**Product**
An adult pedal tricycle that carries the rider, one seated adult passenger and some shopping.

**Who needs it**
- People who take a partner, parent or customer along who cannot cycle.
- It is ridden on streets and paths at 8 to 12 km/h, and left outdoors all year.

**Loads**
- Rider 85 kg, passenger 70 kg.
- 5 kg of goods near the passenger, 3 kg in front of the rider.
- The passenger may stand with full weight where the feet rest. Nothing may yield, potholes included.

**Targets**
- Length at most 1,800 mm; width at most 850 mm, for garden gates.
- Mass at most 40 kg.
- The rider steps over nothing higher than 500 mm.
- Saddle height adjusts by at least 150 mm without tools.
- At least 420 mm between the passenger's armrests.
- Room under the passenger for a parcel of 400 × 300 × 150 mm.
- 12 km/h at no more than 60 pedal turns a minute.
- Fully loaded up a 3% ramp with a mean pedal push of at most 250 N.
- Fully loaded, stops from 12 km/h within 6 m, with at most 200 N at each hand. Front and rear brakes work separately.
- Steers at least 45° each way.

**Must fit**
- Wear parts from the buyers' bicycle stores: 47-406 tyres, 1/2 × 3/32 in chain, 68 mm bottom brackets with 1.37 in × 24 thread, 1 in headsets.
- Least-insertion marks to ISO 4210 on everything that adjusts in height.

**Making**
- 10,000 a year.
- The maker is a bicycle factory that works tube, sheet and plastics.
- Frames are welded by hand in jigs.
- Metric tube and standard pipe are in stock; 1 in tube is not.

# The design

**What the loads come to**

I round the rider up to 950 N, the passenger to 800 N and the front goods to 40 N, and double them for potholes. The worst case for the front of the frame is a rider who stands on the forward pedal, 937 mm ahead of the rear axle, with the passenger braced on the feet 270 mm ahead of it. On a 1,380 mm wheelbase the front carries (950 × 937 + 800 × 270) / 1,380 = 802 N, say 850 N with the frame's own share. The rider's whole weight on a 152 mm crank gives 144 N·m.

**Where the passenger sits**

A passenger between two steered front wheels has a good view but no room. In 850 mm of width, 500 mm tyres turned 45° leave about 416 mm between them, less than the seat alone needs. Steering the whole seat instead puts the passenger's weight on the handlebar. So one wheel steers in front, and the bench sits over the rear axle, where its load hardly reaches the frame's front.

The order from the back is bench, footwell, saddle, cranks, front wheel. This costs length. At 1,800 mm the wheelbase would shrink by 141 mm and the front mudguard would start 969 mm ahead of the axle. A pedal axle reaches 937 mm and a toe about 100 mm further, so the toe would hit the guard in a bend. I keep 1,380 mm and ask the buyer whether 141 mm too long will do; the cure, cranks and saddle at least 68 mm further back, takes the passenger's legroom.

**A low frame that still carries two**

The main tube sweeps from the crank shell to the head tube, and a curved brace ties it to the seat tube. The brace's top dips to 411 mm. Ahead of the brace the main tube works alone, with 850 N × 0.394 m = 335 N·m. A 35 × 1.5 mm round tube (1,270 mm³) would see 264 MPa, or 528 MPa doubled, above the 355 MPa of S355. A flat oval of 50 × 30 × 1.5 mm (2,140 mm³) sees 157 and 313 MPa. The brace's weld sits right there, so its fatigue must be worked out too.

Behind the seat tube, two 25 × 3.5 mm lower stays run to posts and rails of 25 mm square tube, and two 18 mm sloping stays prop the seat tube on them. Plates 4 mm thick carry the bending past the lower stays' welds. I estimate 60 MPa at the weld toes, still to be tested.

**Two wheels that must turn at different speeds**

In a bend of 3 m radius, wheels 730 mm apart roll paths that differ by 24%, so a solid axle would scrub. A differential adds a gearbox to a machine that is already heavy. Two half shafts do the job: the left one drives and the right one idles. The ramp needs only 82 N at the tyre.

Each shaft runs in two bought pillow blocks. A wheel load of about 830 N acts 112.5 mm outside the outer one: 93 N·m, or 119 MPa in 20 mm bar and 238 MPa doubled. On the left shaft the chain pulls with 2,160 N, 55 mm inside the inner one: 119 N·m, or 151 MPa, close to the circlip's groove. That notch needs a fatigue sum before release. Full pedal torque twists the 17 mm wheel seat to 100 MPa before the keyway's notch effect. I use quenched and tempered 42CrMo4.

**Gears and a jackshaft**

One fixed gear that gives 12 km/h at 60 turns has a ratio of 2.12. On the ramp, 208 kg × 9.81 × 0.04 (slope and rolling) = 82 N at the tyre, and that gear asks for 285 N at the pedal. Six sprockets of 14 to 24 teeth behind a 36-tooth ring cover both ends.

The freewheel and brake drum need a hub 102 mm long, but the left half shaft offers only 74 mm up to its inner bearing. They therefore sit on a jackshaft under the footwell, and a second chain with two 22-tooth cogs drives the axle. That chain pulls up to 2.2 kN. Two M6 screws prop the jackshaft against it and set its tension over 14 mm of slot. The C45 cogs are hardened and bolted on, so nothing hardened is welded.

**Fork and steering**

Without 1 in tube, the steerer is skimmed from 3/4 in pipe. The front axle lies 165 mm ahead of the lower headset bearing: 850 N × 0.165 m = 140 N·m, 214 MPa in the steerer alone and 429 MPa doubled. That is above yield, so a liner stands inside the steerer's foot. If it shares the bending fully, the stress drops to 117 and 233 MPa. Play would work against that, and a pipe's bore varies by tenths. So the steerer's foot is reamed to 22.7 mm, and the liner is turned from the lower stays' tube to a press fit in it. It ends 70 mm above the crown, where 98 N·m are left and the steerer alone sees 168 and 336 MPa; this still needs a load test. Basket, mudguard and caliper turn with the fork.

**Stopping**

A hand pull of 180 N at 100 mm, with the wire at 30 mm, puts 600 N in the wire. The front caliper's 55:87 arms press each pad with 380 N. At a friction of 0.4 that gives about 250 N at the tyre, and 4.6 m from 12 km/h with the front brake alone. The rear brake is a band on the jackshaft's drum, away from the rim's water.

**Bench, box and saddle**

The body is 0.6 mm panels and a 0.8 mm floor on square tube, bolted to the rails. Two ribs under the footwell rest on the rails. The opening under the bench is 450 mm wide, and 167 mm high below the heads of the seat's screws. The arm pads leave 467 mm between them.

The 25 mm saddle post slides in a necked, slit seat tube under a quick-release collar. Turned rings mark the least insertion: 70 mm on the post, 65 mm on the stem.

**How 10,000 a year are made**

- Frame tubes are sawn, bent, fish-mouthed, MIG welded in jigs and powder coated. This asks for straight ends and weldable steel.
- Panels, brackets and chainring are stamped, each from one thickness.
- Cranks, stem head, brake levers and caliper arms are forged, with draft and stock on the fitting faces.
- Hubs, shafts and the steerer's liner are turned.
- Basket, chain guard, saddle pan and arm pads are moulded in polypropylene, with even walls and draft.
- Tyres, spokes, chains, freewheel, derailleur, band brake, bottom bracket, headset, pedals, bearings, belt, lever strap and screws are bought.

**Putting it together**

1. Press the liner into the steerer. Weld and coat frame, fork, body and seat frame; lace the wheels.
2. Build the jackshaft and half shafts. Fit the jackshaft, then the body, then the half shafts from below.
3. Fit chains, guard, cranks and pedals.
4. Fit rear mudguards, rear wheels, cushions, seat frame and saddle.
5. Fit fork, handlebar, front brake and wheel, then the basket. Fit the cables, adjust and ride.

**Check against the brief**

The model below still has the steel body and the open gaps beside the rear wheels. Both hold up its release, and so do the buyer's answers on the length and on slowing down for bends.

- Length: missed, 1,941 mm.
- Width: met, 846 mm over the axle ends.
- Mass: missed, 44.7 kg. The steel body and the gussets and ribs for the load are most of the excess. To lose 4.7 kg, the whole body and the seat frame must go to aluminium: half as thick again, their 13 kg of steel would become 13 × 1.5 × 2.7 / 7.85 = 6.7 kg. What they then carry, the outer axle bearings included, has to be worked out and tested, and it costs more.
- Loads without yielding: to be tested, above all the steerer, which stays below yield only if its liner shares the bending. The footwell's floor and ribs still lack a sum for a standing passenger, 1,600 N doubled.
- Step-over: met, 411 mm.
- Saddle adjustment: met, 182 mm of height, without tools.
- Armrests: met, 467 mm.
- Parcel: met, through 450 × 167 mm into a depth of 377 mm.
- Speed: met by ratio, 14.5 km/h at 60 turns.
- Ramp: 201 N by sum; to be tested.
- Stopping: to be tested, above all in the wet. Separate brakes: met, each has its own lever and cable.
- Steering: nothing rigid stops the fork before 45°, but the cables end the turn; to be tested with them fitted.
- Wear parts and insertion marks: met. Tyres, chains, bottom bracket and headset have the stores' sizes; the marks' 70 and 65 mm exceed ISO 4210's two post diameters (50 mm) and two and a half stem diameters (55 mm).
- Outdoor life: to be tested.

Other trade-offs: there is no parking lock, and a rider who holds a brake while the passenger boards may let go. So a strap on the right grip closes round grip and front brake lever and keeps the lever pulled. The 3% ramp asks for 208 kg × 9.81 × 0.03 = 61 N at the tyre, or 44 N at the lever; the strap is to be tested there. The rear brake acts on the left wheel only and depends on the second chain; how far it pulls to the left belongs in the brake tests. The tricycle cannot lean and must slow down for tight bends. The rear wheels stand 730 mm apart, which leaves 4 mm of the gates' width. Between the body and each rear mudguard 59 mm are open, where the passenger's hand or coat can reach the spokes; a cover over each gap must still be added. I put the centre of mass with the rider alone 0.83 m up and 0.54 m ahead of the rear axle. The tricycle then tips at 9.81 × 0.365 × (1 − 0.54 / 1.38) / 0.83 = 2.6 m/s², which a 3 m bend reaches at 10 km/h; with wheels 630 mm apart it would be 9.4 km/h. That lies within the riding speed, has to be tested and stays open: 12 km/h in that bend takes wheels 1,030 mm apart, too wide for the gates, or a centre of mass at 0.59 m. Saddle and cranks cannot come 0.24 m lower, as the pedals pass only 105 mm above the floor, so the buyer must say whether slowing down will do.

design.py (build123d, millimetres) builds the pieces and their assembly, and ends with product, the parts list, where each made piece names the folder of its shop programs. Its other words: bodies: what moves as one, the first standing still; joins: how the copies of a body hold; joints: a tree, each at 0 in the pose drawn; stops: copies that meet at the end of a range; couples: gears, screws, belts and cables; rolls: how it runs on the floor; springs: their two ends; cables: drawn only; order: each copy with the way it comes from, and how far; show: about six seconds of the product at work; along: threaded on before the wire is fixed; seat: steadied by a rider; carries: the load of its use; yearly: how many are made in a year; spec: the ratings, loads, sizes and flows of such a product. Part 1 of 4:

FILE: design.py
"""Pedal tricycle with a passenger body. x runs forward from the rear axle, y to the rider's left, z up from the floor."""
from functools import cache
from math import acos, asin, atan, atan2, copysign, cos, degrees, hypot, pi, radians, sin, tan

from build123d import *


X, Y, Z = Vector(1, 0, 0), Vector(0, 1, 0), Vector(0, 0, 1)
SIDES = (-1, 1)  # right, left
CUT = Mode.SUBTRACT
UPWARD = (Align.CENTER, Align.CENTER, Align.MIN)
DRILL_POINT = tan(radians(90 - 118 / 2))
GATE_POCKET = (9, 0.6)  # across and deep: room for the gate's scar on the piece that lies against it

# Wheels
TYRE_R, WHEELBASE, HALF_TRACK = 250, 1380, 365
BEAD_R, RIM_R, RIM_INNER_R, RIM_HALF = 203, 211, 189, 12  # ETRTO 406 bead seat
SPOKES, SPOKE_D, SPOKE_CROSS, NIPPLE_R, NIPPLE_DRILL, VALVE_D = 28, 2, 2, 191.5, 7.5, 8
HUB_HALF, FLANGE_Z, FLANGE_T, FLANGE_D, FLANGE_PCD = 35, 28, 2.5, 66, 54
HUB_SEAT, HUB_BORE = 32, 17
CASING_R, TREAD_RIBS, TREAD_PITCH, AIR_R, AIR_SIDES = 22.5, 7, 20, 18.5, 10  # the tyre's section; the hollow and its tube have flat sides
TAPE_HALF, TAPE_T = 9, 0.5
FRONT_BEARING, JACK_BEARING = (10, 26, 8), (15, 28, 7)  # 6000 and 6902
RING_FIT, HEADSET_FIT, SLIDE_FIT = 0.015, 0.1, 0.02  # two interferences and a play

# Fork and steering; heights run up the steering axis from the crown
HEAD_TILT, FORK_OFFSET, FORK_LENGTH = 22, 40, 334
HEAD_D, HEAD_BORE, HEAD_FROM, HEAD_TO = 35, 30, 12, 205  # 1 in headset: cups 30, crown race 26.4
STEERER_D, STEERER_PITCH, CROWN_SEAT, CROWN_D = 25.4, 1.058, 26.4, 30  # steerer thread 1 in x 24
STEERER_PIPE, QUILL_BORE, LINER_D = 26.9, 22.3, 22.7  # 3/4 in pipe is skimmed, as 1 in tube isn't stocked; its foot is reamed for the liner
CROWN_FOOT, CONE_TOP, STEERER_TOP, STEERER_THREAD, LINER_TOP = -56, 222, 234, 32, 70
BLADE_D, BLADE_RAKE_D, BLADE_END_D, BLADE_WALL, BLADE_TAPER, BLADE_PINCH = 25, 21.5, 17, 1.8, 55, (26, 46)  # the pinch is measured from the tip
DROPOUT_W, DROPOUT_T, AXLE_SLOT, DROPOUT_Y, FRONT_AXLE_HALF = 24, 4.5, 10.2, 50, 90  # front hub 100 wide
BAR_D, QUILL_FOOT, QUILL_TOP, CAP_T, STEM_BOLT = 22, 150, 390, 4, 260  # for 22.2 mm grips, levers and steerers
STEM_REACH, BAR_HEIGHT, NECK_RISE, NECK_WIDTH, WEDGE_MITRE, WEDGE_LENGTH = 40, 398, 45, 18, 55, 28
BULGE_D, BULGE_HALF, CLAMP_BORE, CLAMP_R, CLAMP_WIDTH = 25.4, 16, 25.5, 17.5, 28  # the bar's bends pass through a clamp for its 1 in bulge
PINCH_X, PINCH_SEAT, PINCH_SLIT = -20, -13, 2
GRIP_LENGTH, GRIP_BORE, LEVER_AT, BELL_AT = 115, 21.4, -141, -162
LEVER_STRAP, STRAP_AT = (30.9, 35.8, 20), -90  # keeps the front lever pulled; drawn as stowed, wound twice round the grip
QUILL_INSERTED, POST_INSERTED, MARK = 65, 70, (1.1, 0.15)  # least insertion to ISO 4210, and the ring that marks it: wide, deep

# Frame
BB, BB_D, BB_HALF, BB_THREAD, BB_TAPPED, INCH_24 = Vector(785, 0, 270), 45, 34, 34.8, 18, 1.058  # bottom bracket 68 mm, 1.37 in x 24
MAIN_SECTION, MAIN_KNEE, MAIN_ARCH, MAIN_HEIGHT = (50, 30, 14.9), Vector(906, 0, 297), Vector(1058, 0, 555), 125  # one section throughout
SEAT_TILT, SEAT_D, SEAT_LENGTH, NECK_D, NECK_CONE, NECK_LENGTH, NECK_SLIT = 24, 35, 320, 29, 18, 55, (2.5, 30)
POST_D, POST_FOOT, POST_TOP, CRADLE_FOOT, POST_PLAY = 25, 230, 529, 499, 0.1
COLLAR_WALL, COLLAR_LENGTH, LUG_T, LUG_GAP, COLLAR_SCREW = 4, 25, 14, 4, 19
RELEASE_ROD, RELEASE_PIVOT, RELEASE_LEVER, RELEASE_HANG = 42, 10, 65, 35  # the quick release; its lever hangs so many degrees behind plumb
STAY_D, STAY_FOOT, STAY_FOOT_Y, GUSSET_Z, GUSSET_Y = 25, 436, 88, 572, 9
RAIL, RAIL_Y, RAIL_FROM, RAIL_TO, PLATE_FROM, PLATE_FOOT, PLATE_T = 25, 85, -120, 425, 226, 254, 3
ANCHOR_T, ANCHOR_FROM, ANCHOR_TO, PLATE_TOP = 4, 348, 478, 327
PLATE_Y, ANCHOR_Y, STAY_END_Y = RAIL_Y + RAIL / 2, RAIL_Y - RAIL / 2 - ANCHOR_T, BB_HALF - STAY_D / 2

# Drive
PITCH, ROLLER_D, TOOTH_T, CHAIN_Y, REAR_CHAIN_Y = 12.7, 7.7, 2, -46, 30  # chain 1/2 x 3/32 in
GAP_R, TOOTH_TIP = 3.95, 3  # ISO 606: the roller's seat, and the tip above the pitch circle
COG_FLANGE_D, COG_FLANGE_T, COG_SCREW_R, COG_HOLE = 70, 6, 27.5, 6.4
RING_TEETH, COG_TEETH, GEAR_TEETH, GEAR, GEAR_STEP, PULLEY_TEETH = 36, 22, (24, 22, 20, 18, 16, 14), 3, 5.5, 10
JACK, JACK_SLIDE, GUIDE_PULLEY, TENSION_PULLEY = Vector(291.5, 0, 268), 7, (285, 190), (250, 150)
DERAILLEUR_EYE, DERAILLEUR_Y, DERAILLEUR_THREAD = (-6, -28), RAIL / 2 - RAIL_Y, (10, 1, 8)  # standard hanger: M10 x 1, 28 under the cogs' axis
EYE_R, B_STOP, B_STOP_R, SHIFT_CLICK = 9, 243, 16, 15  # its stop faces backward, 27 degrees behind the eye's plumb line; the shifter's turn for a gear
JACK_FROM, JACK_TO, FREEWHEEL_Y, DRUM_Y, COG_SEAT, COG_BORE, HUB_THREAD = -38, 64, -25, 40, 38, 38.2, 34.9  # freewheel and drum 1.375 in x 24
JACK_TAPPED, JACK_SLEEVE_D, JACK_SPACER_D, TUG_LUG, TUG_X, TUG_Y, TUG_SCREW = 19, 18, 22, (10, 16, 1), -25, RAIL_Y, 35
THICK_WASHER, REAR_WASHER = (8.4, 21, 4), (13, 30, 6)  # DIN 7349 M8 and M12
CRANK, CRANK_POSE, CRANK_Y, CRANK_T, CRANK_BOSS, PEDAL_THREAD = 152, -33, 74, 12, 27, (14.3, 1.27)  # pedals 9/16 in x 20
SPINDLE_HALF, SQUARE, SQUARE_TAPER, CRANK_SEAT, EXTRACTOR = 63.75, 12.65, 2, 66, (22, 1, 12)  # JIS square taper, 127.5 long; extractor M22 x 1
RING_SCREW_R, RING_CARRIER_T = 25.5, 4
AXLE_D, AXLE_FROM, AXLE_TO, AXLE_THREAD = 20, 1, 423, 12  # the axle is two half shafts
CIRCLIP_GROOVE, CIRCLIP_Y = (1.3, 0.5), RAIL_Y - 6  # DIN 471 20 x 1.2, against the inner bearing: wide, deep
COG_KEY, HUB_KEY = (6, 36), (5, 56)  # DIN 6885 keys
CARRIER_FROM, CARRIER_TO, CARRIER_SCREW, CARRIER_BORE, CARRIER_D = -6, 34, 23, 20.03, 36
PILLOW_HEIGHT, PILLOW_PITCH, PILLOW_FOOT, PILLOW_SCREW = 28, 80, 9, 12.5  # KP004 pillow blocks
BRACKET_LENGTH, BRACKET_W, BRACKET_T = 150, 30, 5
GUARD_Y, GUARD_R, GUARD_DEPTH, GUARD_WALL, GUARD_SCREWS, DISC_SCREWS = -60, 90, 17, 2, ((-280, 32), (-105, 32)), (54, 130)
GUARD_BOSS, TAB_T, GUARD_GATE = 11, 3, X * -54

# Body
BODY_Y, BODY_REAR, SIDE_FRONT, FLOOR_FRONT, FLOOR_Z, EDGE_Z = 265, -230, 372, 390, 358, 586
EDGE, EDGE_R, SHEET_T, PANEL_T, BEARER_X, SEAT_BAR_X = 20, 70, 0.8, 0.6, (-100, 175), 137
OPENING_Z, FOOT_Y, ARM_BOLTS = 376, 105, (-63, 40)
PANEL_LAP, FLOOR_RIB_X = 16, (244, 308)
BODY_SLEEVE_D, ARM_SLEEVE_D, SCREW_SLEEVE_D = 12, 10, 8  # sleeves keep the bolts from crushing the tubes
EDGE_Y, UNDER_Z = BODY_Y - EDGE / 2, FLOOR_Z - RAIL
BACK_X, BACK_TILT, BACK_HEIGHT, BACK_R, BACK_BAR_Z, BATTEN_Y, BATTEN_T = -160, 8, 352, 85, 126, 110, 3
ARM_HEIGHT, ARM_SLOPE, ARM_FRONT, ARM_R = 218, 6.5, 170, 65
PAD_TOP, PAD_WIDTH, PAD_CROWN, PAD_FLARE, PAD_WALL = 21, 33, 3, 5, 2.5  # the arm pad, from the corner of its loop and along the arm
PAD_SKIRT, PAD_NOSE = [(-220, PAD_TOP), (-186, -24), (-30, -30), (-9, -64)], 40
PAD_SCREWS, PAD_RIBS = (-165, -90), (-180, -128, -62)
SEAT_CUSHION, BACK_CUSHION, BACK_CUSHION_Z = (300, 484, 20, 27), (202, 480, 72, 42), 239  # length, width, corner, thickness
COVER_T, COVER_WRAP, BOARD_T, SEAT_SCREW_Y, BACK_SCREW_Z = 1, 22, 9, 170, 86
STRAP_Z, STRAP_LENGTH, STRAP_W, STRAP_T = 168, 158, 25, 1.2
BELT_BAR, BELT_ANCHOR_T, BELT_SEAM = (19, 26), 2, 45  # the anchor's bar from the screw, and the stitched overlap

# Mudguards: radius, width, corner, from and to in degrees above the front
REAR_GUARD, FRONT_GUARD, MUDGUARD_T = (297, 76, 22, 11, 171), (270, 58, 20, 88, 195), 0.6
FOLD_R, FOLD_LEG = 1.5, 2.4  # the hems along their edges, folded in flats
FLAP_T, FLAP_ROWS = 1.5, ((-16, 0), (26, 0), (50, 9))  # the flap: along the guard from the reflector, and how far it flares
REAR_CLIPS, REFLECTOR_AT, CLIP_SCREW, CROWN_CLIP, STAY_AT, STAY_SCREW, STAY_WIRE = (22, 148), 167, 9, 128.5, 180, 13, 4

# Basket: length, width and corner at the foot
BASKET, BASKET_FOOT, BASKET_H, BASKET_FLARE, BASKET_WALL = Vector(1325, 0, 636), (178, 248, 54), 220, 28, 2
TRAY_H, SLAT_FROM, SLAT_ROWS, SLAT_PITCH, SLAT_GAP = 18, 21, 25, 7.5, 4.5
RIB_W, RIB_GAP, PAIR_PITCH, TIES = 3, 3, (48, 58), (0, 6, 12, 17, 22, 25)  # pairs of ribs, at foot and rim; only these slats run through a pair
DIP = {22: 52, 23: 80, 24: 100}  # half the panel's width in the top rows
LEG_WIRE, LEG_TOP_Y, HANGER_T, HANGER_SCREWS, FOOT_SCREWS, FOOT_T = 4, 50, 2, (12, 208), (10, 45), 3

# Brakes
CALIPER_Z, ARM_T, EYE_T, ARM_PLANES, JOURNAL_D, COLLAR = -42, 10, 11, (40.6, 29.5), 12, (18, 24)  # planes of the housing arm and the anchor arm
PAD_DROP, PAD_X, PAD_TAB, PAD_GAP, PAD_SLOT, STUD = 87, 35, 28, 2, (14, 6.2), 19
CABLE_POSTS, SPRING_TIP, SPRING_WIRE, SPRING_RISE, SPRING_SET = ((55, 26), (55, -6)), (44, -50), 3, 8.5, 5  # each leg of the spring is set so many degrees open
LEVER_PIVOT, LEVER_CABLE, LEVER_PINCH, LEVER_T, LEVER_PULL, PERCH_LENGTH = (13, 24), 54, -19, 7, 26.4, 24
NIPPLE_SEAT, WIRE_SLOT, SLIT_TURN, ADJUSTER_D, ADJUSTER_BOSS = 7.2, 2, 45, 8, 12  # for the 7 x 6 barrel nipple of a 1.6 mm brake wire
BAND_PIVOT, BAND_STOP, BAND_SWING, TORQUE_ARM = (38, -42), (80, -69), 8, 78

# Saddle: distance from the tail, half width, underside and top about the widest line
SADDLE, HEM_DROP, HEM_TILT = Vector(449, 0, 814), 48, 5  # pan, rail and hem are drawn from the plane of the hem
SADDLE_ROWS = [(-4, 30, -12, 12), (2, 70, -30, 37), (19, 99, -52, 52), (55, 112, -72, 53), (100, 104, -78, 48), (140, 76, -76, 42),
               (180, 51, -66, 44), (215, 40, -48, 46), (242, 30, -30, 37), (254, 19, -16, 23), (258, 7, -5, 9)]
PAN = [(34, 62), (68, 90), (108, 80), (146, 56), (184, 38), (230, 29)]  # its left half
PAN_Z, PAN_T, PAN_RIB, PAN_DRAFT, SKIRT = 30, 3.5, 2.5, 1, [(-10, 36), (92, -17), (160, -18), (200, -2), (232, 5), (270, 28)]  # the skirt's edge
RAIL_WIRE, RAIL_HALF, RAIL_RISE, RAIL_NOSE, SOCKET, NOSE_SCREW, NOSE_T = 8, 22, 9, (216, 17, 4), (62, 50), 205, 2  # rails 44 apart, as saddle clamps take them
CRADLE_D, CRADLE_BOLT, JAW = 30, Vector(18, 0, 518), (40, 28, 7)


def at(point, way):
    """The place at point whose z axis points along way."""
    return Plane(point, z_dir=way).location


def side(point, y=0, turn=0):
    """The place of a wheel or plate seen from the right: x forward, y up, z to the right."""
    return Pos(Vector(point) + Y * y) * Rot(90, 0, 0) * Rot(0, 0, turn)


def radial(angle):
    """Turns z to point along a wheel's radius, so many degrees above the front."""
    return Rot(0, 90 - angle, 0)


def polar(r, angle, z=0):
    return Vector(r * cos(radians(angle)), r * sin(radians(angle)), z)


def spot(place, *point):
    return (place * Pos(*point)).position


def rod(a, b, d):
    way = Vector(b) - Vector(a)
    return Solid.make_cylinder(d / 2, way.length, Plane(a, z_dir=way))


def gate_pocket(point):
    return rod(point, Vector(point) + Z * GATE_POCKET[1], GATE_POCKET[0])


def drilled(a, b, d):
    """A blind hole that ends in the drill's point."""
    way = Vector(b) - Vector(a)
    return rod(a, b, d) + Solid.make_cone(d / 2, 0, d / 2 * DRILL_POINT, Plane(b, z_dir=way))


def through(point, way, d, reach):
    """A round cut (from, to, diameter) that reaches to both sides of point."""
    return Vector(point) - way * reach, Vector(point) + way * reach, d


def route(points, radius):
    """Straights and arcs through points; radius is one size, or one for each corner."""
    points = [Vector(p) for p in points]
    edges, last = [], points[0]
    for a, b, c, r in zip(points, points[1:], points[2:], radius if isinstance(radius, list) else [radius] * len(points)):
        before, after = (b - a).normalized(), (c - b).normalized()
        lead = r * tan(radians(before.get_angle(after)) / 2)
        if (b - before * lead - last).length > 0.001:
            edges.append(Edge.make_line(last, b - before * lead))
        last = b + after * lead
        edges.append(Edge.make_tangent_arc(b - before * lead, before, last))
    return Wire([*edges, Edge.make_line(last, points[-1])])


class Tube:
    """Tube or wire through points, bent at each corner. size: a diameter, or (depth, width, corner).
    The piece starts at its own origin along z, and place puts it back; cuts are its fish-mouths and holes."""

    def __init__(self, points, size, wall=0, radius=0, cuts=(), mitres=(0, 0), toward=X):
        points = [Vector(p) for p in points]
        heading = (points[1] - points[0]).normalized()
        toward = points[2] - points[1] if len(points) > 2 else toward
        plane = Plane(points[0], x_dir=toward - heading * toward.dot(heading), z_dir=heading)
        self.place, self.points = plane.location, [plane.to_local_coords(p) for p in points]
        self.cuts = [(plane.to_local_coords(Vector(a)), plane.to_local_coords(Vector(b)), d) for a, b, d in cuts]
        self.size, self.wall, self.radius, self.mitres = size, wall, radius, mitres


def tube(stock):
    with BuildPart() as part:
        spare = 30 * any(stock.mitres)
        with BuildSketch(Plane.XY.offset(-spare)):
            for inset, mode in ((0, Mode.ADD), (stock.wall, CUT))[:1 + bool(stock.wall)]:
                if isinstance(stock.size, tuple):
                    RectangleRounded(stock.size[0] - 2 * inset, stock.size[1] - 2 * inset, stock.size[2] - inset, mode=mode)
                else:
                    Circle(stock.size / 2 - inset, mode=mode)
        if stock.radius:
            sweep(path=route(stock.points, stock.radius))
        else:
            extrude(amount=stock.points[1].Z + 2 * spare)
        for end, mitre, keep in zip(stock.points, stock.mitres, (Keep.TOP, Keep.BOTTOM) if spare else ()):
            split(bisect_by=Plane(end, z_dir=(-tan(radians(mitre)), 0, 1)), keep=keep)
        for cut in stock.cuts:
            add(rod(*cut), mode=CUT)
    return part.part


def stepped(z, steps, edge):
    """The (r, z) outline of steps (diameter, z where it ends), with a chamfer at both ends; edge is negative in a bore."""
    points = []
    for d, end in steps:
        points += [(d / 2, z), (d / 2, end)]
        z = end
    (r0, z0), (r1, z1) = points[0], points[-1]
    return [(r0 - edge, z0), (r0, z0 + abs(edge)), *points[1:-1], (r1, z1 - abs(edge)), (r1 - edge, z1)] if edge else points


def turned(start, steps, bores=None, edge=0.5):
    with BuildPart() as part:
        with BuildSketch(Plane.XZ):
            inside = stepped(start, bores, -edge) if bores else [(0, start), (0, steps[-1][1])]
            Polygon(*stepped(start, steps, edge), *inside[::-1], align=None)
        revolve(axis=Axis.Z)
    return part.part


def grooved(piece, d, z, groove):
    """Cuts a ring (wide, deep) under the height z of a shaft or tube."""
    with BuildPart() as part:
        add(piece)
        add(turned(z - groove[0], [(d + 2, z)], [(d - 2 * groove[1], z)], 0), mode=CUT)
    return part.part


def strip(points, radius, thickness, width, holes=(), corner=3):
    """A bent strip whose middle runs through points (x, z), with round corners at both ends."""
    path = route([(x, 0, z) for x, z in points], radius)
    with BuildPart() as part:
        with BuildSketch(Plane(path @ 0, x_dir=Y, z_dir=path % 0)):
            Rectangle(width, thickness)
        sweep(path=path)
        if corner:
            tips = [path @ end + Y * (s * width / 2) for end in (0, 1) for s in SIDES]
            fillet([part.edges().sort_by_distance(tip)[0] for tip in tips], corner)
        for hole in holes:
            add(rod(*hole), mode=CUT)
    return part.part


def bridge(d, middle, thickness, width, screws, hole):
    """A strap over a round bar that lies along y at the height middle; its two feet stand on z = 0."""
    r, foot, slope = (d + thickness) / 2, thickness / 2, radians(55)
    apex, end = middle + r / cos(slope), screws + hole + 1
    knee = (apex - foot) / tan(slope)
    return strip([(-end, foot), (-knee, foot), (0, apex), (knee, foot), (end, foot)], [3 * foot, r, 3 * foot], thickness, width, [through(X * s * screws, Z, hole, 3) for s in SIDES], hole - 1)


def plate(outline, thickness, corner=0, holes=()):
    """A flat piece on z = 0; holes are (x, y, diameter)."""
    with BuildPart() as part:
        with BuildSketch() as sketch:
            Polygon(*outline, align=None)
            if corner:
                fillet(sketch.vertices(), corner)
            for x, y, d in holes:
                with Locations((x, y)):
                    Circle(d / 2, mode=CUT)
        extrude(amount=thickness, dir=Z)
    return part.part


def beneath(line, radius):
    """The room under a line of points (x, z) with rounded corners, drawn on level at both ends."""
    (_, first), (_, last) = line[0], line[-1]
    with BuildPart() as part:
        with BuildSketch(Plane.XZ):
            with BuildLine():
                add(route(line, radius))
                Polyline(line[-1], (400, last), (400, -200), (-400, -200), (-400, first), line[0])
            make_face()
        extrude(amount=200, both=True)
    return part.part


def oblong(x0, x1, y0, y1):
    return [(x0, y0), (x1, y0), (x1, y1), (x0, y1)]


# ---------------------------------------------------------------- Places

REAR_HUB, FRONT_HUB = Vector(0, 0, TYRE_R), Vector(WHEELBASE, 0, TYRE_R)
HEAD = Pos(FRONT_HUB) * Rot(0, -HEAD_TILT, 0) * Pos(-FORK_OFFSET, 0, FORK_LENGTH)
SEAT = Pos(BB) * Rot(0, -SEAT_TILT, 0)
BACK = Pos(BACK_X, 0, EDGE_Z + 1) * Rot(0, -BACK_TILT, 0)
HEAD_UP, HEAD_FORE, SEAT_UP, BACK_FORE = (spot(p, w) - p.position for p, w in ((HEAD, Z), (HEAD, X), (SEAT, Z), (BACK, X)))
WHEELS = [side(FRONT_HUB, 0, 70), *(side(REAR_HUB, s * HALF_TRACK) for s in SIDES)]  # front, idling, driven
CALIPER = HEAD * Plane((0, 0, CALIPER_Z), x_dir=Y, z_dir=X).location

# ---------------------------------------------------------------- Frame

HEAD_CUT = (spot(HEAD, Z * HEAD_TO), spot(HEAD, Z * HEAD_FROM), HEAD_D)
SHELL_CUT = through(BB, Y, BB_D, BB_HALF + 5)
MAIN_TOP = spot(HEAD, Z * MAIN_HEIGHT)
MAIN_RISE, MAIN_LEAN = (MAIN_ARCH - MAIN_KNEE).normalized(), (MAIN_TOP - MAIN_ARCH).normalized()
MAIN_NOSE = (MAIN_SECTION[0] - MAIN_SECTION[1]) / 2
BRACE_END = MAIN_KNEE + MAIN_RISE * 175 + MAIN_RISE.cross(Y) * MAIN_NOSE
RAIL_SECTION, EDGE_SECTION = (RAIL, RAIL, 2.5), (EDGE, EDGE, 2)
RAIL_Z, POST_X = UNDER_Z - RAIL / 2, RAIL_TO - RAIL / 2


def seat_cut(height):
    return spot(SEAT, Z * (height + 50)), spot(SEAT, Z * max(height - 50, 0)), SEAT_D


MAIN_TUBE = Tube([BB + Z * 4, MAIN_KNEE, MAIN_ARCH, MAIN_TOP], MAIN_SECTION, 1.5, [150, 400], [HEAD_CUT, SHELL_CUT, seat_cut(0)])

SEAT_TUBE = Tube([BB, spot(SEAT, Z * SEAT_LENGTH)], SEAT_D, 2, cuts=[SHELL_CUT])  # below its neck
STEP_BRACE = Tube([spot(SEAT, Z * 153), (850, 0, 388), BRACE_END], 28, 1.5, 220, [seat_cut(153), through(BRACE_END, MAIN_RISE, MAIN_SECTION[1], 70)])
LOWER_STAY = Tube([(RAIL_TO, RAIL_Y, BB.Z), (RAIL_TO + 65, RAIL_Y, BB.Z), BB + Vector(-115, STAY_END_Y, 0), BB + Y * STAY_END_Y], STAY_D, 3.5, 60, [SHELL_CUT])
SLOPING_STAYS = [Tube([(STAY_FOOT, s * STAY_FOOT_Y, BB.Z), spot(SEAT, 0, s * 8, 290)], 18, 1.5,
                      cuts=[through((STAY_FOOT, s * RAIL_Y, BB.Z), X, STAY_D, 40), seat_cut(290)]) for s in SIDES]
FRAME_RAIL = Tube([(RAIL_FROM, 0, RAIL_Z), (POST_X, 0, RAIL_Z)], RAIL_SECTION, 1.5, mitres=(0, 45), toward=Z,
                  cuts=[through((x, 0, RAIL_Z), Z, BODY_SLEEVE_D + 0.1, RAIL) for x in BEARER_X])
RAIL_POST = Tube([(POST_X, 0, PLATE_FOOT), (POST_X, 0, RAIL_Z)], RAIL_SECTION, 2, mitres=(0, 45))
FRAME_TIE = Tube([(POST_X, s * ANCHOR_Y, BB.Z) for s in SIDES], EDGE_SECTION, 1.5)

TUG = Tube([Y * PLATE_Y, Y * (TUG_Y - 8)], TUG_LUG, cuts=[through(Y * TUG_Y, X, 6, TUG_LUG[0] / 2)])  # its screw props the jackshaft against the rear chain
DRAINS = [through(BB + way * (BB_D / 2 - 3), -way, 8, 7) for way in (Z.rotate(Axis.Y, -55), -Z)]  # from the seat tube's lowest corner, and out underneath
CRANK_SHELL = Tube([BB + Y * BB_HALF, BB - Y * BB_HALF], BB_D, 6, cuts=DRAINS)
CABLE_GUIDE = Tube([(0, 0, -7), (0, 0, 7)], 14, 1.5)
GUIDES = [at(MAIN_KNEE + MAIN_RISE * along - MAIN_RISE.cross(Y) * (MAIN_SECTION[0] / 2 + 7), MAIN_RISE) for along in (78, 236)]
GUIDES.append(at((RAIL_TO + 155, -(RAIL_Y + STAY_END_Y) / 2, BB.Z - STAY_D / 2 - 7), (180, RAIL_Y - STAY_END_Y, 0)))


def make_main_tube(): return tube(MAIN_TUBE)
def make_step_brace(): return tube(STEP_BRACE)
def make_lower_stay(): return tube(LOWER_STAY)
def make_right_stay(): return tube(SLOPING_STAYS[0])
def make_left_stay(): return tube(SLOPING_STAYS[1])
def make_frame_rail(): return tube(FRAME_RAIL)
def make_rail_post(): return tube(RAIL_POST)
def make_frame_tie(): return tube(FRAME_TIE)
def make_tug_lug(): return tube(TUG)
def make_cable_guide(): return tube(CABLE_GUIDE)


def make_head_tube():
    return turned(HEAD_FROM, [(HEAD_D, HEAD_TO)], [(HEAD_BORE - HEADSET_FIT, HEAD_FROM + 11), (HEAD_BORE - 1, HEAD_TO - 11), (HEAD_BORE - HEADSET_FIT, HEAD_TO)])


def make_crank_shell():
    with BuildPart() as part:
        add(tube(CRANK_SHELL))
        add([rod(Z * z, Z * (z + BB_TAPPED), BB_THREAD) for z in (0, 2 * BB_HALF - BB_TAPPED)], mode=CUT)
    return part.part


def slit(piece, top):
    """Cuts the slit in the back of the seat tube."""
    with BuildPart() as part:
        add(piece)
        with BuildSketch(Plane.YZ), Locations((0, top)):
            SlotOverall(2 * NECK_SLIT[1], NECK_SLIT[0], rotation=90)
        extrude(amount=-SEAT_D, mode=CUT)
    return part.part


def make_seat_tube():
    """Its top is necked down to the post."""
    cone, top, bore = SEAT_LENGTH + NECK_CONE, SEAT_LENGTH + NECK_LENGTH, (POST_D + POST_PLAY) / 2
    with BuildPart() as part:
        add(tube(SEAT_TUBE))
        with BuildSketch(Plane.XZ):
            Polygon((SEAT_D / 2 - SEAT_TUBE.wall, SEAT_LENGTH), (SEAT_D / 2, SEAT_LENGTH), (NECK_D / 2, cone), (NECK_D / 2, top), (bore, top), (bore, cone), align=None)
        revolve(axis=Axis.Z)
    return slit(part.part, top)


def make_head_gusset():
    """Fills the corner between the main tube and the head tube."""
    under = MAIN_TOP - MAIN_LEAN.cross(Y) * (MAIN_NOSE + (15 ** 2 - GUSSET_Y ** 2) ** 0.5)
    behind = MAIN_TOP - HEAD_FORE * ((HEAD_D / 2) ** 2 - GUSSET_Y ** 2) ** 0.5
    apex = Axis(under, MAIN_LEAN).intersect(Axis(behind, HEAD_UP))
    feet = [p - way * ((p.Z - GUSSET_Z) / way.Z) for p, way in ((under, MAIN_LEAN), (behind, HEAD_UP))]
    return plate([((p - MAIN_TOP).X, (p - MAIN_TOP).Z) for p in (*feet, apex)], 2, 1.5)


def slotted_plate(outline, thickness, x):
    """Drawn about the jackshaft, which slides in the slots to tighten the rear chain."""
    with BuildPart() as part:
        add(plate([(u - JACK.X, v - JACK.Z) for u, v in outline], thickness, 4))
        with BuildSketch(), Locations((x, 0)):
            SlotCenterToCenter(2 * JACK_SLIDE, 8.5)
        extrude(amount=thickness, mode=CUT)
    return part.part


def make_side_plate(): return slotted_plate(oblong(PLATE_FROM, RAIL_TO - 12, PLATE_FOOT, PLATE_TOP), PLATE_T, 0)


def make_anchor_plate():
    """A gusset inside rail and post, whose tongue runs along the lower stay; the left one also holds the band brake's arm."""
    tongue = [(RAIL_TO, PLATE_FOOT), (ANCHOR_TO, BB.Z - 10), (ANCHOR_TO, BB.Z + 9), (RAIL_TO - 4, BB.Z + 34)]
    return slotted_plate([(ANCHOR_FROM, PLATE_FOOT), *tongue, (RAIL_TO - 4, PLATE_TOP), (ANCHOR_FROM, PLATE_TOP)], ANCHOR_T, TORQUE_ARM)


def make_derailleur_hanger():
    """Reaches down from the right rail, behind the jackshaft's spindle; the derailleur's tab rests on the nose under the eye."""
    d, _, thickness = DERAILLEUR_THREAD
    eye = Vector(DERAILLEUR_EYE)
    nose = [eye + polar(r, angle) for r, angle in ((EYE_R - 1, 165), (EYE_R - 1, B_STOP), (B_STOP_R, B_STOP), (B_STOP_R, B_STOP + 30), (EYE_R - 1, 350), (EYE_R - 1, 50))]
    with BuildPart() as part:
        with BuildSketch() as outline:
            Polygon((-34, 60), (-34, -12), *nose, (-16, -10), (-16, 60), align=None)
            with Locations(eye):
                Circle(EYE_R)
            fillet(outline.vertices(), 2)
            with Locations(eye):
                Circle(d / 2, mode=CUT)
        extrude(amount=thickness, dir=Z)
    return part.part


COLLAR_HOLE = through((COLLAR_SCREW, 0, COLLAR_LENGTH / 2), Y, 6.4, LUG_T + LUG_GAP)


def collar_section():
    """A ring with two lugs that point along x, with a gap between them; the ring itself is still closed."""
    with BuildSketch() as section:
        Polygon(*oblong(0, COLLAR_SCREW + 6, -LUG_GAP / 2 - LUG_T, LUG_GAP / 2 + LUG_T), align=None)
        fillet(section.vertices(), 1)
        Polygon(*oblong(0, 2 * COLLAR_SCREW, -LUG_GAP / 2, LUG_GAP / 2), align=None, mode=CUT)
        Circle(NECK_D / 2 + COLLAR_WALL)
        Circle(NECK_D / 2, mode=CUT)
    return section.sketch


def make_seat_collar():
    with BuildPart() as part:
        extrude(collar_section(), COLLAR_LENGTH, dir=Z)
        Box(COLLAR_SCREW, LUG_GAP, COLLAR_LENGTH, align=(Align.MIN, Align.CENTER, Align.MIN), mode=CUT)
        add(rod(*COLLAR_HOLE), mode=CUT)
    return part.part


def make_collar_bolt():
    with BuildPart() as part:
        add([turned(-RELEASE_ROD, [(6, 0), (14, RELEASE_PIVOT - 7), (6, RELEASE_PIVOT)], edge=0), rod(*through(Z * RELEASE_PIVOT, Y, 7, 6))])
    return part.part


def make_collar_lever():
    """Drawn about its pivot, shut; the cam's throw is left out."""
    with BuildPart() as part:
        with BuildSketch(Plane.XY.offset(3)):
            SlotCenterPoint((RELEASE_LEVER / 2, 0), (7, 0), 11)
        extrude(amount=3.5)
        add(rod(*through(Z * 0, Y, 13.8, 6)))
        with Locations((-4, 0, -4)):
            Box(16, 6.2, 16, mode=CUT)
        add(rod(*through(Z * 0, Y, 7.1, 6)), mode=CUT)
    return part.part


# ---------------------------------------------------------------- Saddle

POST = SEAT * Pos(X * POST_PLAY / 2)  # the collar presses the post against the front of the neck
SEAT_POST = Tube([spot(POST, Z * POST_FOOT), spot(POST, Z * POST_TOP)], POST_D, 2)
HEM = Pos(Z * -HEM_DROP) * Rot(0, -HEM_TILT, 0)
SADDLE_PLACE, TILT_AXIS = Pos(SADDLE) * HEM, Pos(spot(POST, CRADLE_BOLT)) * Rot(0, -HEM_TILT, 0)
RAIL_X, _, RAIL_LOW = Plane(SADDLE_PLACE).to_local_coords(spot(TILT_AXIS, Z * RAIL_RISE))
RAIL_POINTS = [(*SOCKET, PAN_Z - PAN_T), (*SOCKET, RAIL_LOW), (RAIL_X - 38, RAIL_HALF, RAIL_LOW), (RAIL_X + 36, RAIL_HALF, RAIL_LOW), (RAIL_NOSE[0] - 25, *RAIL_NOSE[1:]), RAIL_NOSE]
SADDLE_RAIL = Tube([(x, s * y, z) for s in SIDES for x, y, z in RAIL_POINTS[::-s]], RAIL_WIRE, radius=16)
NOSE_FOOT = RAIL_NOSE[2] - RAIL_WIRE / 2


def make_seat_post(): return grooved(tube(SEAT_POST), POST_D, POST_INSERTED, MARK)
def make_saddle_rail(): return tube(SADDLE_RAIL)
def make_nose_plate(): return plate(oblong(-7, 15, -RAIL_NOSE[1] - 4, RAIL_NOSE[1] + 4), NOSE_T, 8, [(0, 0, 5.2)])  # holds the rail's loop up against the pan


def make_saddle_cradle():
    """The band of the saddle's clamp: the bolt draws its two ears together."""
    with BuildPart() as part:
        with BuildSketch(Plane.XY.offset(CRADLE_FOOT)):
            Circle(CRADLE_D / 2)
            Polygon(*oblong(0, CRADLE_BOLT.X + 11, -CRADLE_D / 2, CRADLE_D / 2), align=None)
            Polygon(*oblong(0, CRADLE_D, -8, 8), align=None, mode=CUT)
            Circle(POST_D / 2, mode=CUT)
        extrude(amount=POST_TOP - CRADLE_FOOT, dir=Z)
        add(rod(*through(CRADLE_BOLT, Y, 8.2, CRADLE_D)), mode=CUT)
    return part.part


def make_rail_jaw():
    """Two lie face to face on each rail, about y = 0: they rest on their heels, so that the bolt squeezes the rail."""
    with BuildPart() as part:
        with BuildSketch(Plane.XZ), Locations((0, 2)):
            RectangleRounded(*JAW[:2], 8)
        extrude(amount=JAW[2])
        with Locations((0, 0, 6)):
            Box(JAW[0], 1, JAW[1], mode=CUT)
        add([rod(*through(Z * RAIL_RISE, X, RAIL_WIRE, JAW[0])), rod(*through(Z * 0, Y, 8.2, JAW[0]))], mode=CUT)
    return part.part


@cache
def saddle_body(inset):
    """The saddle's form above its hem, inset all round."""
    sections, last = [], len(SADDLE_ROWS) - 1
    for k, (x, *sizes) in enumerate(SADDLE_ROWS):
        before, after = SADDLE_ROWS[max(k - 1, 0)], SADDLE_ROWS[min(k + 1, last)]
        half, low, high = (abs(size) - inset * (hypot(1, (b - a) / (after[0] - before[0])) if 0 < k < last else 0.5) for size, a, b in zip(sizes, before[1:], after[1:]))
        ring = [(copysign(abs(p.X) ** n, p.X), copysign(abs(p.Y) ** n, p.Y)) for p in (polar(1, 22.5 * j) for j in range(16)) for n in [0.7 if p.Y > 0 else 0.6]]
        x += inset * ((k == 0) - (k == last))
        sections.append(Wire([Edge.make_spline([(x, half * y, z * (high if z > 0 else low)) for y, z in ring], periodic=True, parameters=list(range(17)))]))
    return HEM.inverse() * Solid.make_loft(sections) - Pos(Z * inset) * under_skirt()


def pan_outline(inset):
    with BuildSketch() as outline:
        Polygon(*[(x, -y) for x, y in PAN], *PAN[::-1], align=None)
        fillet(outline.vertices(), 24)
        offset(amount=-inset)
    return outline.sketch


def pan_form(inset):
    """The pan's outside, or its hollow, carried on below the hem."""
    with BuildPart() as part:
        with BuildSketch(Plane.XY.offset(PAN_Z - inset)):
            add(pan_outline(inset + 1))
        extrude(amount=-2 * PAN_Z, taper=-PAN_DRAFT)
        fillet(part.edges().group_by(Axis.Z)[-1], 5 - inset)
    return part.part


def under_skirt(): return beneath(SKIRT, 60)


SOCKETS = [Vector(SOCKET[0], s * SOCKET[1]) for s in SIDES]
SOCKET_HOLES = [(p, p + Z * (PAN_Z - PAN_T), RAIL_WIRE - 0.1) for p in SOCKETS]


def pan_moulding():
    """A ribbed shell with a skirt: the rail's ends are pressed into two sockets, and its loop lies on the ribs."""
    deck, nose = Plane.XY.offset(PAN_Z - PAN_T), RAIL_NOSE[2] + RAIL_WIRE / 2
    ribs = [((x, -100), (x, 100)) for x in (SOCKET[0], 100, 140)] + [((0, s * RAIL_NOSE[1]), (240, s * RAIL_NOSE[1])) for s in SIDES]
    with BuildPart() as part:
        add(pan_form(0))
        add(pan_form(PAN_T), mode=CUT)
        for a, b in ribs:
            with BuildSketch(deck):
                SlotCenterPoint((Vector(a) + b) / 2, a, PAN_RIB)
                add(pan_outline(PAN_T / 2 + 1), mode=Mode.INTERSECT)
            extrude(amount=nose - deck.origin.Z, taper=0.5)
        add(under_skirt(), mode=CUT)
        for point, d, core, foot in (*((p, RAIL_WIRE + 6, RAIL_WIRE - 1, 2) for p in SOCKETS), (X * NOSE_SCREW, 11, 3.3, NOSE_FOOT + 0.3)):
            add(Solid.make_cone(d / 2, d / 2 + 0.4, deck.origin.Z - foot, Plane(point + Z * foot)))
            add(Solid.make_cone(core / 2 + 0.25, core / 2, deck.origin.Z, Plane(point)), mode=CUT)
    return part.part


def make_saddle_pan():
    with BuildPart() as part:
        add(pan_moulding())
        add([rod(*hole) for hole in SOCKET_HOLES], mode=CUT)
    return part.part


def make_saddle_pad():
    with BuildPart() as part:
        add(saddle_body(COVER_T))
        add(pan_form(0), mode=CUT)
    return part.part


def make_saddle_cover():
    """Vinyl, drawn over the foam and turned under as far as the pan; its sewn panels are one skin."""
    with BuildPart() as part:
        add(saddle_body(0))
        add(saddle_body(COVER_T), mode=CUT)
        extrude(pan_outline(0.4), PAN_Z, both=True, mode=CUT)
    return part.part


# ---------------------------------------------------------------- Wheels

SPOKE_STEP = 360 / SPOKES


def spoke_line(way):
    """From the head to the nipple's seat of a spoke that leaves its flange on the outside (1) or the inside (-1).
    An outer spoke lies on the flange as far as the rim of it."""
    hole, seat = polar(FLANGE_PCD / 2, (1 - way + 2 * way * SPOKE_CROSS) * SPOKE_STEP, FLANGE_Z), polar(NIPPLE_R, (1 - way) * SPOKE_STEP)
    elbow = hole + Z * way * (FLANGE_T + SPOKE_D) / 2
    knee = elbow + (seat - hole + Z * FLANGE_Z).normalized() * 11
    return [hole - Z * way * (FLANGE_T / 2 + 1.2), elbow, *[knee] * (way > 0), seat]


LACING = [Rot(0, 0, (4 * k + flip) * SPOKE_STEP) * Rot(180 * flip, 0, 0) for flip in (0, 1) for k in range(SPOKES // 4)]
OUTER_SPOKE, INNER_SPOKE = (Tube(spoke_line(way), SPOKE_D) for way in (1, -1))
NIPPLES = [place * at(seat, seat - elbow) for *_, elbow, seat in map(spoke_line, (1, -1)) for place in LACING]
VALVE = Rot(0, 0, 1.5 * SPOKE_STEP)
RIM_HOLES = [(spot(n, Z * 25), spot(n, Z * depth), d) for n in NIPPLES for depth, d in ((0, NIPPLE_DRILL), (-8, 4.2))]
RIM_HOLES.append((spot(VALVE, X * RIM_R), spot(VALVE, X * (RIM_INNER_R - 3)), VALVE_D + 0.5))
RIM_OUTLINE = [(RIM_INNER_R, 4.5), (BEAD_R - 3, RIM_HALF), (RIM_R, RIM_HALF), (RIM_R, 10.4), (BEAD_R, 10.4), (BEAD_R, 6.5), (BEAD_R - 2, 4.5)]
RIM_HOLLOW = [(RIM_INNER_R + 3, 4.4), (BEAD_R - 2.5, 10.2), (BEAD_R - 1.5, 10.2), (BEAD_R - 1.5, 7.2), (BEAD_R - 3.5, 5.2)]


def both_halves(half):
    return half + [(r, -z) for r, z in half[::-1]]


def spoke(wire):
    """Its bends are drawn as mitres."""
    with BuildPart() as part:
        with BuildSketch():
            Circle(SPOKE_D / 2)
        sweep(path=Wire.make_polygon(wire.points, close=False), transition=Transition.RIGHT)
        Cylinder(2, 1.2, align=UPWARD)
    return part.part


def make_outer_spoke(): return spoke(OUTER_SPOKE)
def make_inner_spoke(): return spoke(INNER_SPOKE)


def make_rim():
    with BuildPart() as part:
        with BuildSketch(Plane.XZ):
            Polygon(*both_halves(RIM_OUTLINE), align=None)
            Polygon(*both_halves(RIM_HOLLOW), align=None, mode=CUT)
        revolve(axis=Axis.Z)
        for holes in (RIM_HOLES[::2], RIM_HOLES[1::2]):
            add([drilled(*hole) for hole in holes], mode=CUT)
    return part.part


def make_tyre():
    middle, spread = X * (TYRE_R - CASING_R), TREAD_RIBS * TREAD_PITCH
    tread = [middle + polar(CASING_R / cos(radians(TREAD_PITCH / 2)), k * TREAD_PITCH - spread / 2) for k in range(TREAD_RIBS + 1)]
    with BuildPart() as part:
        with BuildSketch(Plane.XZ):
            with Locations(middle):
                Circle(CASING_R)
            Polygon(middle, *tread, align=None)
            Polygon(*oblong(0, RIM_R, -30, 30), align=None, mode=CUT)
            Polygon(*oblong(BEAD_R, RIM_R + 2, -10.4, 10.4), align=None)
            Polygon(*oblong(0, RIM_R + 5, -7, 7), align=None, mode=CUT)
            Polygon(*oblong(0, BEAD_R + TAPE_T, -TAPE_HALF, TAPE_HALF), align=None, mode=CUT)
            with Locations(middle):
                RegularPolygon(AIR_R, AIR_SIDES, mode=CUT)
                with PolarLocations(CASING_R, TREAD_RIBS + 1, -spread / 2, spread + TREAD_PITCH):
                    Rectangle(3, 1.5, mode=CUT)
        revolve(axis=Axis.Z)
    return part.part


def make_inner_tube():
    with BuildPart() as part:
        with BuildSketch(Plane.XZ), Locations((TYRE_R - CASING_R, 0)):
            RegularPolygon(AIR_R - 0.1, AIR_SIDES)
            RegularPolygon(AIR_R - 0.9, AIR_SIDES, mode=CUT)
        revolve(axis=Axis.Z)
        add(rod(X * (RIM_R + 1), X * (RIM_INNER_R - 26), VALVE_D))
    return part.part


def make_rim_tape():
    with BuildPart() as part:
        with BuildSketch(Plane.XZ):
            bed = both_halves([(BEAD_R, TAPE_HALF), *RIM_OUTLINE[-2:]])
            Polygon(*bed, *[(r + TAPE_T, z) for r, z in bed[::-1]], align=None)
        revolve(axis=Axis.Z)
        add(rod(X * RIM_INNER_R, X * RIM_R, VALVE_D + 0.2), mode=CUT)
    return part.part


def make_nipple():
    with BuildPart() as part:
        with BuildSketch(Plane.XZ):
            seat = [(r, SLIDE_FIT + (r - NIPPLE_DRILL / 2) * DRILL_POINT) for r in (2, 3.2)]
            Polygon((SPOKE_D / 2, -12), (2, -12), *seat, (3.2, 2.5), (SPOKE_D / 2, 2.5), align=None)
        revolve(axis=Axis.Z)
    return part.part


def make_hub_flange():
    with BuildPart() as part:
        with BuildSketch():
            Circle(FLANGE_D / 2)
            Circle(HUB_SEAT / 2, mode=CUT)
            with PolarLocations(FLANGE_PCD / 2, SPOKES // 2):
                Circle(1.3, mode=CUT)
        extrude(amount=FLANGE_T)
    return part.part


def hub(bores):
    shoulder = FLANGE_Z - FLANGE_T / 2
    return turned(-HUB_HALF, [(HUB_SEAT - 0.1, -shoulder), (HUB_SEAT + 3, shoulder), (HUB_SEAT - 0.1, HUB_HALF)], bores, 0.3)


def bearing_seats(bearing, start, end, rows=1):
    """One bearing at the start, and so many rows at the end."""
    _, outer, width = bearing
    return [(outer - RING_FIT, start + width), (outer - 2, end - rows * width), (outer - RING_FIT, end)]

FRONT_SEATS, JACK_SEATS = bearing_seats(FRONT_BEARING, -HUB_HALF, HUB_HALF), bearing_seats(JACK_BEARING, JACK_FROM, JACK_TO, 2)


def make_front_hub(): return hub(FRONT_SEATS)


def keyway_top(bore, key):
    return bore / 2 + key[0] / 2 - 0.2


def make_rear_hub():
    with BuildPart() as part:
        add(hub([(HUB_BORE, HUB_HALF)]))
        Box(keyway_top(HUB_BORE, HUB_KEY), HUB_KEY[0], 2 * HUB_HALF, align=(Align.MIN, Align.CENTER, Align.CENTER), mode=CUT)
    return part.part

FRONT_SPACER = Tube([Z * HUB_HALF, Z * DROPOUT_Y], 15, 2.3)
SLEEVE_BORE = FRONT_SPACER.size - 2 * FRONT_SPACER.wall


def make_front_axle(): return turned(-FRONT_AXLE_HALF, [(FRONT_BEARING[0], FRONT_AXLE_HALF)], edge=0.8)
def make_front_spacer(): return tube(FRONT_SPACER)


def make_hub_sleeve():
    """Faced to the distance between the hub's shoulders: the axle's nuts clamp it between the inner rings."""
    (_, start), (_, end), _ = FRONT_SEATS
    return turned(start, [(FRONT_SPACER.size, end)], [(SLEEVE_BORE, end)], 0)


# ---------------------------------------------------------------- Drive

def pitch_r(teeth):
    return PITCH / 2 / sin(pi / teeth)


class Chain:
    """A chain that runs clockwise, seen from the right, round wheels (x, z, teeth); negative teeth: it wraps the other way."""

    def __init__(self, *wheels):
        circles = [(Vector(x, z), pitch_r(teeth)) for x, z, teeth in wheels]
        runs = []
        for (a, ra), (b, rb) in zip(circles, circles[1:] + circles[:1]):
            left = polar(1, degrees(atan2((b - a).Y, (b - a).X) + acos((ra - rb) / (b - a).length)))
            runs.append(Edge.make_line(a + left * ra, b + left * rb))
        wraps = [Edge.make_tangent_arc(a @ 1, a % 1, b @ 0) for a, b in zip(runs, runs[1:] + runs[:1])]
        edges = [edge for pair in zip(runs, wraps) for edge in pair]
        spans = [edge.length / (2 * edge.radius * asin(PITCH / 2 / edge.radius) if k % 2 else PITCH) for k, edge in enumerate(edges)]  # in links, each a chord on a wheel
        self.links, self.steps, run = round(sum(spans)), [], 0
        for edge, span in zip(edges, spans):
            while (past := len(self.steps) * sum(spans) / self.links / 2 - run) < span - 0.001:
                self.steps.append((edge @ (past / span), (edge % (past / span)).cross(Z)))  # at each half link
            run += span
        self.rollers = [point for point, _ in self.steps[::2]]
        seated = [min(self.rollers, key=lambda p: (p - wrap @ 0.5).length) - wrap.arc_center for wrap in wraps[-1:] + wraps[:-1]]
        self.turns = [degrees(atan2(p.Y, p.X)) for p in seated]  # brings a tooth gap of each wheel under a roller


FRONT_CHAIN = Chain((BB.X, BB.Z, RING_TEETH), (*TENSION_PULLEY, PULLEY_TEETH), (*GUIDE_PULLEY, -PULLEY_TEETH), (JACK.X, JACK.Z, GEAR_TEETH[GEAR]))
REAR_CHAIN = Chain((JACK.X, JACK.Z, COG_TEETH), (0, TYRE_R, COG_TEETH))


def chain(loop):
    rims = []
    for s in SIDES:
        points = [p + across * s * (2.8 if k % 2 else 4.2) for k, (p, across) in enumerate(loop.steps)]
        rims.append(Wire([Edge.make_three_point_arc(points[k - 1], points[k], points[k + 1]) for k in range(0, len(points), 2)]))
    rims.sort(key=lambda rim: rim.bounding_box().diagonal)
    with BuildPart() as part:
        with BuildSketch(Plane.XY.offset(-3.5), Plane.XY.offset(1.3)):
            add(Face(rims[1], rims[:1]))
        extrude(amount=2.2, dir=Z)
        with Locations(*loop.rollers):
            Cylinder(ROLLER_D / 2, 2.6)
    return part.part


def make_front_chain(): return chain(FRONT_CHAIN)
def make_rear_chain(): return chain(REAR_CHAIN)


def sprocket(teeth, bore, turn=0):
    """A toothed disc about z = 0, with a gap on the x axis unless it is turned."""
    with BuildSketch() as gap:
        Circle(GAP_R)
        Polygon(polar(GAP_R, -120), polar(GAP_R, -120) + polar(6, -30), X * 8, polar(GAP_R, 120) + polar(6, 30), polar(GAP_R, 120), align=None)
    with BuildPart() as part:
        with BuildSketch(Plane.XY.offset(-TOOTH_T / 2)):
            Circle(pitch_r(teeth) + TOOTH_TIP)
            Circle(bore / 2, mode=CUT)
            with PolarLocations(pitch_r(teeth), teeth, turn):
                add(gap.sketch, mode=CUT)
        extrude(amount=TOOTH_T)
    return part.part


RING_SCREWS, COG_SCREWS = ([polar(r, 45 + 90 * k) for k in range(4)] for r in (RING_SCREW_R, COG_SCREW_R))


def make_cog():
    """Hardened, and bolted to its flange so that it can be renewed."""
    with BuildPart() as part:
        add(sprocket(COG_TEETH, COG_BORE))
        with Locations(*COG_SCREWS):
            Hole(COG_HOLE / 2)
    return part.part


def make_cog_flange():
    with BuildPart() as part:
        add(ring(COG_BORE, COG_FLANGE_D, COG_FLANGE_T))
        with Locations(*COG_SCREWS):
            Hole(COG_HOLE / 2)
    return part.part


def make_chainring():
    with BuildPart() as part:
        add(sprocket(RING_TEETH, 32, FRONT_CHAIN.turns[0] - CRANK_POSE))
        with PolarLocations(46, 4):
            Cylinder(16, TOOTH_T, mode=CUT)
        with Locations(*RING_SCREWS):
            Hole(3.3)
    return part.part


def make_ring_carrier():
    """Welded round the end of the right crank's boss; it passes through the guard's window."""
    with BuildPart() as part:
        with BuildSketch():
            Circle(35)
            Circle(16, mode=CUT)
            with Locations(*RING_SCREWS):
                Circle(3.3, mode=CUT)
        extrude(amount=RING_CARRIER_T)
    return part.part


@cache
def crank_forging():
    with BuildPart() as part:
        with BuildSketch() as outline:
            Polygon((0, -13), (CRANK, -9), (CRANK, 9), (0, 13), align=None)
            Circle(18)
            with Locations((CRANK, 0)):
                Circle(14)
            fillet(outline.vertices().filter_by(lambda v: abs(v.Y) > 5), 20)
        extrude(amount=CRANK_T / 2, both=True, taper=7)
        fillet(part.edges().filter_by(lambda e: abs(e.center().Z) > CRANK_T / 2 - 0.1), 1.5)
        with BuildSketch():
            Circle(18)
        extrude(amount=-CRANK_BOSS, taper=5)
    return part.part


def square_size(y):
    return SQUARE + 2 * (SPINDLE_HALF - y) * tan(radians(SQUARE_TAPER))


def square_taper(*ends):
    """The spindle's square between two distances from its middle."""
    with BuildPart() as part:
        for y in ends:
            with BuildSketch(Plane.XY.offset(y)):
                Rectangle(square_size(y), square_size(y))
        loft()
    return part.part


def make_crank():
    d, pitch, length = EXTRACTOR
    with BuildPart() as part:
        add(crank_forging())
        add(Pos(Z * -CRANK_Y) * square_taper(CRANK_Y - CRANK_BOSS, CRANK_SEAT), mode=CUT)
        add([rod(Z * CRANK_T / 2, Z * (CRANK_T / 2 - length), d), rod(Z * CRANK_T / 2, Z * (CRANK_SEAT - CRANK_Y), d - pitch)], mode=CUT)
        with Locations((CRANK, 0)):
            Hole(PEDAL_THREAD[0] / 2)
    return part.part


def make_bracket_cartridge():
    return turned(-BB_HALF + 14, [(32, 18 - BB_HALF), (28, BB_HALF - 14), (BB_THREAD, BB_HALF), (41, BB_HALF + 2)], [(17.1, 14.9 - BB_HALF), (22.1, BB_HALF - 0.9), (17.1, BB_HALF + 2)], 0)


def make_bracket_cup():
    return turned(-BB_HALF, [(BB_THREAD, 14 - BB_HALF)], [(26, 14 - BB_HALF)], 0)


def make_crank_spindle():
    flats = SPINDLE_HALF - 20
    with BuildPart() as part:
        add([square_taper(flats, SPINDLE_HALF), Rot(180, 0, 0) * square_taper(flats, SPINDLE_HALF)])
        Cylinder(8.5, 2 * SPINDLE_HALF, mode=Mode.INTERSECT)
        add(turned(-flats, [(17, 15 - BB_HALF), (22, BB_HALF - 1), (17, flats)], edge=0))
        add([rod(Z * s * SPINDLE_HALF, Z * s * (SPINDLE_HALF - 18), 8) for s in SIDES], mode=CUT)
    return part.part


def make_pedal_spindle():
    return turned(-CRANK_T + 1, [(PEDAL_THREAD[0], 0), (18, 9), (11, 92), (14, 96)], edge=0)


def make_pedal():
    with BuildPart() as part:
        with BuildSketch(Plane.XZ), Locations((0, 56)):
            RectangleRounded(76, 93.8, 10)
            with GridLocations(40, 42, 2, 2):
                RectangleRounded(20, 36, 3, mode=CUT)
        extrude(amount=11, both=True)
        with Locations(*[(x, y, z) for x in (-34, 34) for y in (-11, 11) for z in range(22, 100, 17)]):
            Box(5, 4, 7)  # grip studs
        with Locations((-38, 0, 56), (38, 0, 56)):
            Box(2, 11, 56, mode=CUT)  # reflector windows
        add([rod(Z * 9, Z * 110, 11.1), rod(Z * 91.9, Z * 110, 14.5)], mode=CUT)
    return part.part


def make_jack_hub():
    """Runs along y: freewheel on the right thread, the cog's flange against the shoulder, brake drum on the left thread."""
    steps = [(HUB_THREAD, FREEWHEEL_Y), (40, REAR_CHAIN_Y - TOOTH_T / 2 - COG_FLANGE_T), (COG_SEAT, DRUM_Y), (HUB_THREAD, JACK_TO)]
    return turned(JACK_FROM, steps, JACK_SEATS, 0.8)


JACK_D = JACK_BEARING[0] - SLIDE_FIT
JACK_ENDS = (THICK_WASHER[2] - PLATE_Y + 0.5, PLATE_Y - 0.5)  # it ends short, so that each screw clamps spacer and inner rings against a shoulder
JACK_SLEEVE = Tube([Z * (THICK_WASHER[2] - PLATE_Y), Z * JACK_FROM], JACK_SLEEVE_D, 1.4)
JACK_SPACER = Tube([Z * ANCHOR_Y, Z * PLATE_Y], JACK_SPACER_D, 3.2)


def make_jack_sleeve(): return tube(JACK_SLEEVE)
def make_jack_spacer(): return tube(JACK_SPACER)


def make_jack_spindle():
    with BuildPart() as part:
        add(turned(JACK_ENDS[0], [(JACK_D, JACK_SEATS[0][1]), (18, JACK_SEATS[1][1]), (JACK_D, JACK_ENDS[1])]))
        add([rod(Z * end, Z * (end - s * JACK_TAPPED), 8) for s, end in zip(SIDES, JACK_ENDS)], mode=CUT)
    return part.part


def make_freewheel_core():
    return turned(-FREEWHEEL_Y, [(47, 27), (42, 59.5), (47, 62.5)], [(HUB_THREAD, -JACK_FROM + 1), (24, 62.5)], 0)
